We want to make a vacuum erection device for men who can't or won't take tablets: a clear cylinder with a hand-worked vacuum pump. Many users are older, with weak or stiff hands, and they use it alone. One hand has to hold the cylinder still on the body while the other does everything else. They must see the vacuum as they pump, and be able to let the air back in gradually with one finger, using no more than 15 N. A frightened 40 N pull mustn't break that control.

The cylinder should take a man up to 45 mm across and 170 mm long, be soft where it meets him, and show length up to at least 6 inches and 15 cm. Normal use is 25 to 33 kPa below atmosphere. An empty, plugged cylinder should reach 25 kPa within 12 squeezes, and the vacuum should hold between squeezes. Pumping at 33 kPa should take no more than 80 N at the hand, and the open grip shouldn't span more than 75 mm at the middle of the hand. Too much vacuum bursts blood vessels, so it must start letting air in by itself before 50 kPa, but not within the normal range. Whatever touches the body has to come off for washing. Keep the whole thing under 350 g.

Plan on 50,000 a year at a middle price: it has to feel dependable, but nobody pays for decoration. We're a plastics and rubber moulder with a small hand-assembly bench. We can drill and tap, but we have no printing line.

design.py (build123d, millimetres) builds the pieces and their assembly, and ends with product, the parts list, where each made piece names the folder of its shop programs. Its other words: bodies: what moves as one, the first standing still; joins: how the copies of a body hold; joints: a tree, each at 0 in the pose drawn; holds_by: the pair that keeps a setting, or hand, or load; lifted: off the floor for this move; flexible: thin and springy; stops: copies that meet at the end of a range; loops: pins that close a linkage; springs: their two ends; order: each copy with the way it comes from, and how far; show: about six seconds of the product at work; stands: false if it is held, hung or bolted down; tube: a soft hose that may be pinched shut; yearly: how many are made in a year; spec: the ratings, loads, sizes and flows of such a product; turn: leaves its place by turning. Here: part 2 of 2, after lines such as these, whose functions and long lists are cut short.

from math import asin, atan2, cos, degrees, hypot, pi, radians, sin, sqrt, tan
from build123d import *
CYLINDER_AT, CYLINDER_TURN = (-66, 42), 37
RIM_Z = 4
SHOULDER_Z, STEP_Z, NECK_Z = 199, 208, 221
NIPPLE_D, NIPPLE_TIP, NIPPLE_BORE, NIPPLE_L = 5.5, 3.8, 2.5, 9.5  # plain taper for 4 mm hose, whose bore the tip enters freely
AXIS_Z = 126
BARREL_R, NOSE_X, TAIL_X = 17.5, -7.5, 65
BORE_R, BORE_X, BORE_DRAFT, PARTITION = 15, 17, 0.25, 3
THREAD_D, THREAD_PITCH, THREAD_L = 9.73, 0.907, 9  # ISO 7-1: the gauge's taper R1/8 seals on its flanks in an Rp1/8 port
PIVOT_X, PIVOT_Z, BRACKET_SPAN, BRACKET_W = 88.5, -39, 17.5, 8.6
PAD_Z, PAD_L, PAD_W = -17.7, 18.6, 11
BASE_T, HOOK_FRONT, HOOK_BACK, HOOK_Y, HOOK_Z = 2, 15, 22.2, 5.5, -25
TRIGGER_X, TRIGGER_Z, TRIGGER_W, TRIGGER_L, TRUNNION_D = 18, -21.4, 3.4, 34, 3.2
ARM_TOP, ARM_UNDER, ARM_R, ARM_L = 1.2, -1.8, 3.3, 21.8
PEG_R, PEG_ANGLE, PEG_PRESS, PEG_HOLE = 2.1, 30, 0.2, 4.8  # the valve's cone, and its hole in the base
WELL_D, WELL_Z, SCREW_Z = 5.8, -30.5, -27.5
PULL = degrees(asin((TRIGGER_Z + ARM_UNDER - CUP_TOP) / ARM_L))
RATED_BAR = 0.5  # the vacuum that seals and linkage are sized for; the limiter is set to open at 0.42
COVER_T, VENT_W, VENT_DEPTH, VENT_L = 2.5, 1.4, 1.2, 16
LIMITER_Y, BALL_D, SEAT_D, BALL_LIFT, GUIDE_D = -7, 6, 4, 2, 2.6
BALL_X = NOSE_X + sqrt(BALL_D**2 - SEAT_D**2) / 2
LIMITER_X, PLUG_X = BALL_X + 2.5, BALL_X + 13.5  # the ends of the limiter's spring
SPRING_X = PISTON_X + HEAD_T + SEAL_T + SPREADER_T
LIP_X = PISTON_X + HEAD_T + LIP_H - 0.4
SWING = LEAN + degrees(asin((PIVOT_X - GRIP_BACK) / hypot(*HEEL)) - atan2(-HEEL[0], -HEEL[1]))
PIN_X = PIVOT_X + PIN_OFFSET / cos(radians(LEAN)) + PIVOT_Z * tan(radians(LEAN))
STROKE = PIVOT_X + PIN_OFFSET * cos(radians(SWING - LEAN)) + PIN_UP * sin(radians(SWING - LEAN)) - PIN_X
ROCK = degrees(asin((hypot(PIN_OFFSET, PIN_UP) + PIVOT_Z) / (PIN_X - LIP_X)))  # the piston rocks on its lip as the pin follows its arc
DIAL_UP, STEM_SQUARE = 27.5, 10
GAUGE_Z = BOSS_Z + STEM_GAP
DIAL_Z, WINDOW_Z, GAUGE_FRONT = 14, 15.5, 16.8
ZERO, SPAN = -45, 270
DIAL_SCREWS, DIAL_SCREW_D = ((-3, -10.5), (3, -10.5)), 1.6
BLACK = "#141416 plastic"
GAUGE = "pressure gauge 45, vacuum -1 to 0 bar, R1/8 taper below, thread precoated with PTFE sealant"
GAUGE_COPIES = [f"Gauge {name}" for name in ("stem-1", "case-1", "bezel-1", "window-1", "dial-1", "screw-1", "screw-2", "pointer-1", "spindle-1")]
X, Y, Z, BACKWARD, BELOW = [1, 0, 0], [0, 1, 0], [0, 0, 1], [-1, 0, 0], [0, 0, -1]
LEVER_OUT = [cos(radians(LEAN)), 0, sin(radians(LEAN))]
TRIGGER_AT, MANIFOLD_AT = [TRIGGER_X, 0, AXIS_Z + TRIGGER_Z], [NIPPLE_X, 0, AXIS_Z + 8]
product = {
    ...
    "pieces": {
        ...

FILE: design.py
        "Pivot pin": {"bought": "knurled pin 3 x 16 for plastics, knurl at one end", "material": "stainless steel 304", "finish": "stainless steel", "grams": 0.9},
        "Lever": {"folder": "lever", "material": "ABS", "finish": BLACK},
        "Keeper": {"folder": "keeper", "material": "ABS", "finish": BLACK},
        "Keeper screw": {"bought": "TAPPING 2.2x9.5", "material": "stainless steel 304", "finish": "stainless steel"},
        "Trigger base": {"folder": "trigger_base", "material": "PA6-GF30", "finish": BLACK},
        "Trigger": {"folder": "trigger", "material": "PA6-GF30", "finish": BLACK},

        "Release O-ring": {"bought": "ORING 3x1.5", "material": "rubber NBR"},
        "Trigger spring": {"folder": "trigger_spring", "material": "stainless steel 304", "finish": "stainless steel"},
        "Spring cup": {"folder": "spring_cup", "material": "ABS", "finish": BLACK},
        "Cup screw": {"bought": "TAPPING 2.2x16"},
        "Gauge stem": {"bought": GAUGE, "material": "brass", "finish": "brass", "grams": 10,
                       "threads": [{"male": True, "d": THREAD_D, "pitch": THREAD_PITCH, "from": [0, 0, 0], "to": [0, 0, -THREAD_L]}]},
        "Gauge case": {"bought": GAUGE, "material": "mild steel S235", "finish": "black paint", "grams": 30,
                       "threads": [{"male": False, "d": DIAL_SCREW_D, "pitch": 0.35, "from": [*at, DIAL_Z], "to": [*at, DIAL_Z - 3]} for at in DIAL_SCREWS]},
        "Gauge bezel": {"bought": GAUGE, "material": "mild steel S235", "finish": "chrome", "grams": 5},
        "Gauge window": {"bought": GAUGE, "material": "PC", "finish": "clear", "grams": 1.2},
        "Gauge dial": {"bought": GAUGE, "material": "aluminium", "finish": "white paint", "grams": 1.5},
        "Gauge screw": {"bought": GAUGE, "material": "brass", "finish": "nickel", "grams": 0.06,
                        "threads": [{"male": True, "d": DIAL_SCREW_D, "pitch": 0.35, "from": [0, 0, DIAL_Z], "to": [0, 0, DIAL_Z - 2]}]},
        "Gauge pointer": {"bought": GAUGE, "material": "aluminium", "finish": "black paint", "grams": 0.1},
        "Gauge spindle": {"bought": GAUGE, "material": "brass", "finish": "brass", "grams": 0.07},
    },
    "bodies": {
        "frame": ["Body-1"],
        "lever": ["Lever-1", "Pivot pin-1", "Keeper-1", "Keeper screw-1"],
        "piston": ["Piston rod-1", "Piston cup-1", "Spreader-1", "Rod pin-1"],
        "trigger": ["Trigger-1"],
        "ball": ["Limiter ball-1"],
        "pointer": ["Gauge pointer-1", "Gauge spindle-1"],
    },
    "joins": [
        ["Front cover-1", "Body-1", "glue"],
        ["Limiter plug-1", "Front cover-1", "glue"],
        ["Rear cap-1", "Body-1", "glue"],
        ["Exhaust post-1", "Body-1", "glue"],
        ["Duckbill valve-1", "Exhaust post-1", "press"],  # pushed in by its rim; what holds it is the cemented post, which clamps its flange on the stub
        ["Umbrella valve-1", "Body-1", "snap"],
        ["Gauge bezel-1", "Gauge case-1", "press"],
        ["Piston cup-1", "Piston rod-1", "press"],
        ["Pivot pin-1", "Lever-1", "press"],
        ["Release O-ring-1", "Body-1", "press"],
        ["Hose-1", "Body-1", "press"],
        ["Hose-1", "Cylinder-1", "press"],
        ["Sleeve-1", "Cylinder-1", "snap"],
    ],
    "joints": [
        {"name": "squeeze", "type": "hinge", "on": "frame", "moves": "lever", "at": [PIVOT_X, 0, AXIS_Z + PIVOT_Z], "axis": Y, "range": [0, SWING], "lifted": True},  # the pump is worked in the hand
        {"name": "stroke", "type": "turn-slide", "on": "frame", "moves": "piston", "at": [LIP_X, 0, AXIS_Z], "axis": X, "about": [0, -1, 0], "range": {"slide": [0, STROKE], "turn": [0, ROCK]}},
        {"name": "release", "type": "hinge", "on": "frame", "moves": "trigger", "at": TRIGGER_AT, "axis": [0, -1, 0], "range": [0, PULL]},
        {"name": "limiter", "type": "slide", "on": "frame", "moves": "ball", "at": [BALL_X, LIMITER_Y, AXIS_Z], "axis": X, "range": [0, BALL_LIFT]},
        {"name": "reading", "type": "hinge", "on": "frame", "moves": "pointer", "at": [0, -DIAL_Z, AXIS_Z + GAUGE_Z + DIAL_UP], "axis": [0, -1, 0], "range": [0, SPAN], "holds_by": "load"},
    ],
    "loops": [{"between": ["lever", "piston"], "at": [PIN_X, 0, AXIS_Z], "axis": Y}],
    "stops": [
        {"joint": "squeeze", "at": 0, "between": ["Lever-1", "Rear cap-1"]},
        {"joint": "squeeze", "at": SWING, "between": ["Lever-1", "Body-1"]},
        {"joint": "release", "at": 0, "between": ["Trigger-1", "Release O-ring-1"]},
        {"joint": "release", "at": PULL, "between": ["Trigger-1", "Spring cup-1"]},
        {"joint": "limiter", "at": 0, "between": ["Limiter ball-1", "Front cover-1"]},
        {"joint": "limiter", "at": BALL_LIFT, "between": ["Limiter ball-1", "Limiter plug-1"]},
    ],
    "springs": [
        {"copy": "Return spring-1", "from": ["piston", [SPRING_X, 0, AXIS_Z]], "to": ["frame", [TAIL_X, 0, AXIS_Z]]},
        {"copy": "Trigger spring-1", "from": ["frame", [0, 0, AXIS_Z + WELL_Z]], "to": ["trigger", [0, 0, AXIS_Z + TRIGGER_Z + ARM_UNDER]]},
        {"copy": "Limiter spring-1", "from": ["ball", [LIMITER_X, LIMITER_Y, AXIS_Z]], "to": ["frame", [PLUG_X, LIMITER_Y, AXIS_Z]]},
    ],
    "order": [
        {"put": ["Body-1"]},
        {"put": ["Umbrella valve-1"], "from": X, "travel": 60},
        {"group": "limiter", "steps": [  # set and tested before the cover is cemented in
            {"put": ["Front cover-1"]},
            {"put": ["Limiter ball-1"], "from": X, "travel": 22},
            {"put": ["Limiter spring-1"], "from": X, "travel": 17},
            {"put": ["Limiter plug-1"], "from": X, "travel": 15}]},
        {"put": ["@limiter"], "from": BACKWARD, "travel": 22},
        {"group": "plunger", "steps": [  # the pinned lever holds the spring captive, so nothing pushes the cap off its wet cement
            {"put": ["Piston rod-1"]},
            {"put": ["Piston cup-1"], "from": X, "travel": 65},
            {"put": ["Spreader-1"], "from": X, "travel": 65},
            {"put": ["Return spring-1"], "from": X, "travel": 65},
            {"put": ["Rear cap-1"], "from": X, "travel": 25},
            {"put": ["Lever-1"], "from": X, "travel": 20},
            {"put": ["Rod pin-1"], "from": Y, "travel": 12},
            {"put": ["Keeper-1"], "from": LEVER_OUT, "travel": 10},
            {"put": ["Keeper screw-1"], "from": LEVER_OUT, "travel": 10}]},
        {"put": ["@plunger"], "from": X, "travel": 55},  # cup and bore greased
        {"put": ["Pivot pin-1"], "from": Y, "travel": 20},
        {"put": ["Release O-ring-1"], "from": BELOW, "travel": 5},
        {"group": "release", "steps": [
            {"put": ["Trigger base-1"]},
            {"put": ["Trigger-1"], "turn": {"at": TRIGGER_AT, "axis": [0, -1, 0], "angle": 13}, "from": BACKWARD, "travel": 35}]},
        {"put": ["@release"], "from": BELOW, "travel": 10},
        {"put": ["Trigger spring-1"], "from": BELOW, "travel": 10},
        {"put": ["Spring cup-1"], "from": BELOW, "travel": 15},
        {"put": ["Cup screw-1", "Cup screw-2"], "from": BELOW, "travel": 22},
        {"put": GAUGE_COPIES, "from": Z, "travel": 12},  # finger-tight, then on until the dial faces the user; its bezel sweeps over the place of the exhaust post
        {"group": "exhaust", "steps": [
            {"put": ["Exhaust post-1"]},
            {"put": ["Duckbill valve-1"], "from": BELOW, "travel": 10}]},
        {"put": ["@exhaust"], "path": [[0, 0, 3], [20, 0, 0]]},
        {"put": ["Hose-1"], "from": Y, "travel": 12},
        {"group": "chamber", "steps": [
            {"put": ["Cylinder-1"]},
            {"put": ["Sleeve-1"], "from": BELOW, "travel": 70}]},
        {"put": ["@chamber"], "from": BELOW, "travel": 12},
    ],
    "show": [
        {"move": {"squeeze": SWING, "reading": 10}, "seconds": 0.7},
        {"move": {"squeeze": 0}, "seconds": 0.6},
        {"move": {"squeeze": SWING, "reading": 19}, "seconds": 0.7},
        {"move": {"squeeze": 0}, "seconds": 0.6},
        {"move": {"squeeze": SWING, "reading": 28}, "seconds": 0.7},
        {"move": {"squeeze": 0}, "seconds": 0.6},
        {"move": {"release": PULL}, "seconds": 0.5},
        {"move": {"reading": 0}, "seconds": 1.1},
        {"move": {"release": 0}, "seconds": 0.5},
    ],
    "stands": False,
    "spec": {
        "work": [{"drive": "squeeze", "by": "hand", "out": "stroke.slide", "travel": 25, "newtons": RATED_BAR / 10 * pi * (BORE_R + 0.2) ** 2}],
        "loads": [{"joint": "squeeze", "newtons": 80}, {"joint": "release", "newtons": 40}],
        "flows": [
            {"of": "air", "bar": -RATED_BAR, "in": [*CYLINDER_AT, RIM_Z + STEP_Z], "out": MANIFOLD_AT, "bore": NIPPLE_BORE},
            {"of": "air", "bar": -RATED_BAR, "in": [0, PEG_R + 0.5, AXIS_Z + PAD_Z - BASE_T + 0.1], "out": MANIFOLD_AT, "open": {"release": PULL}, "shut": {"release": 0}},
            {"of": "air", "bar": -RATED_BAR, "in": [NOSE_X - COVER_T + 0.5, LIMITER_Y, AXIS_Z], "out": MANIFOLD_AT, "open": {"limiter": BALL_LIFT}, "shut": {"limiter": 0}}],
    },
}
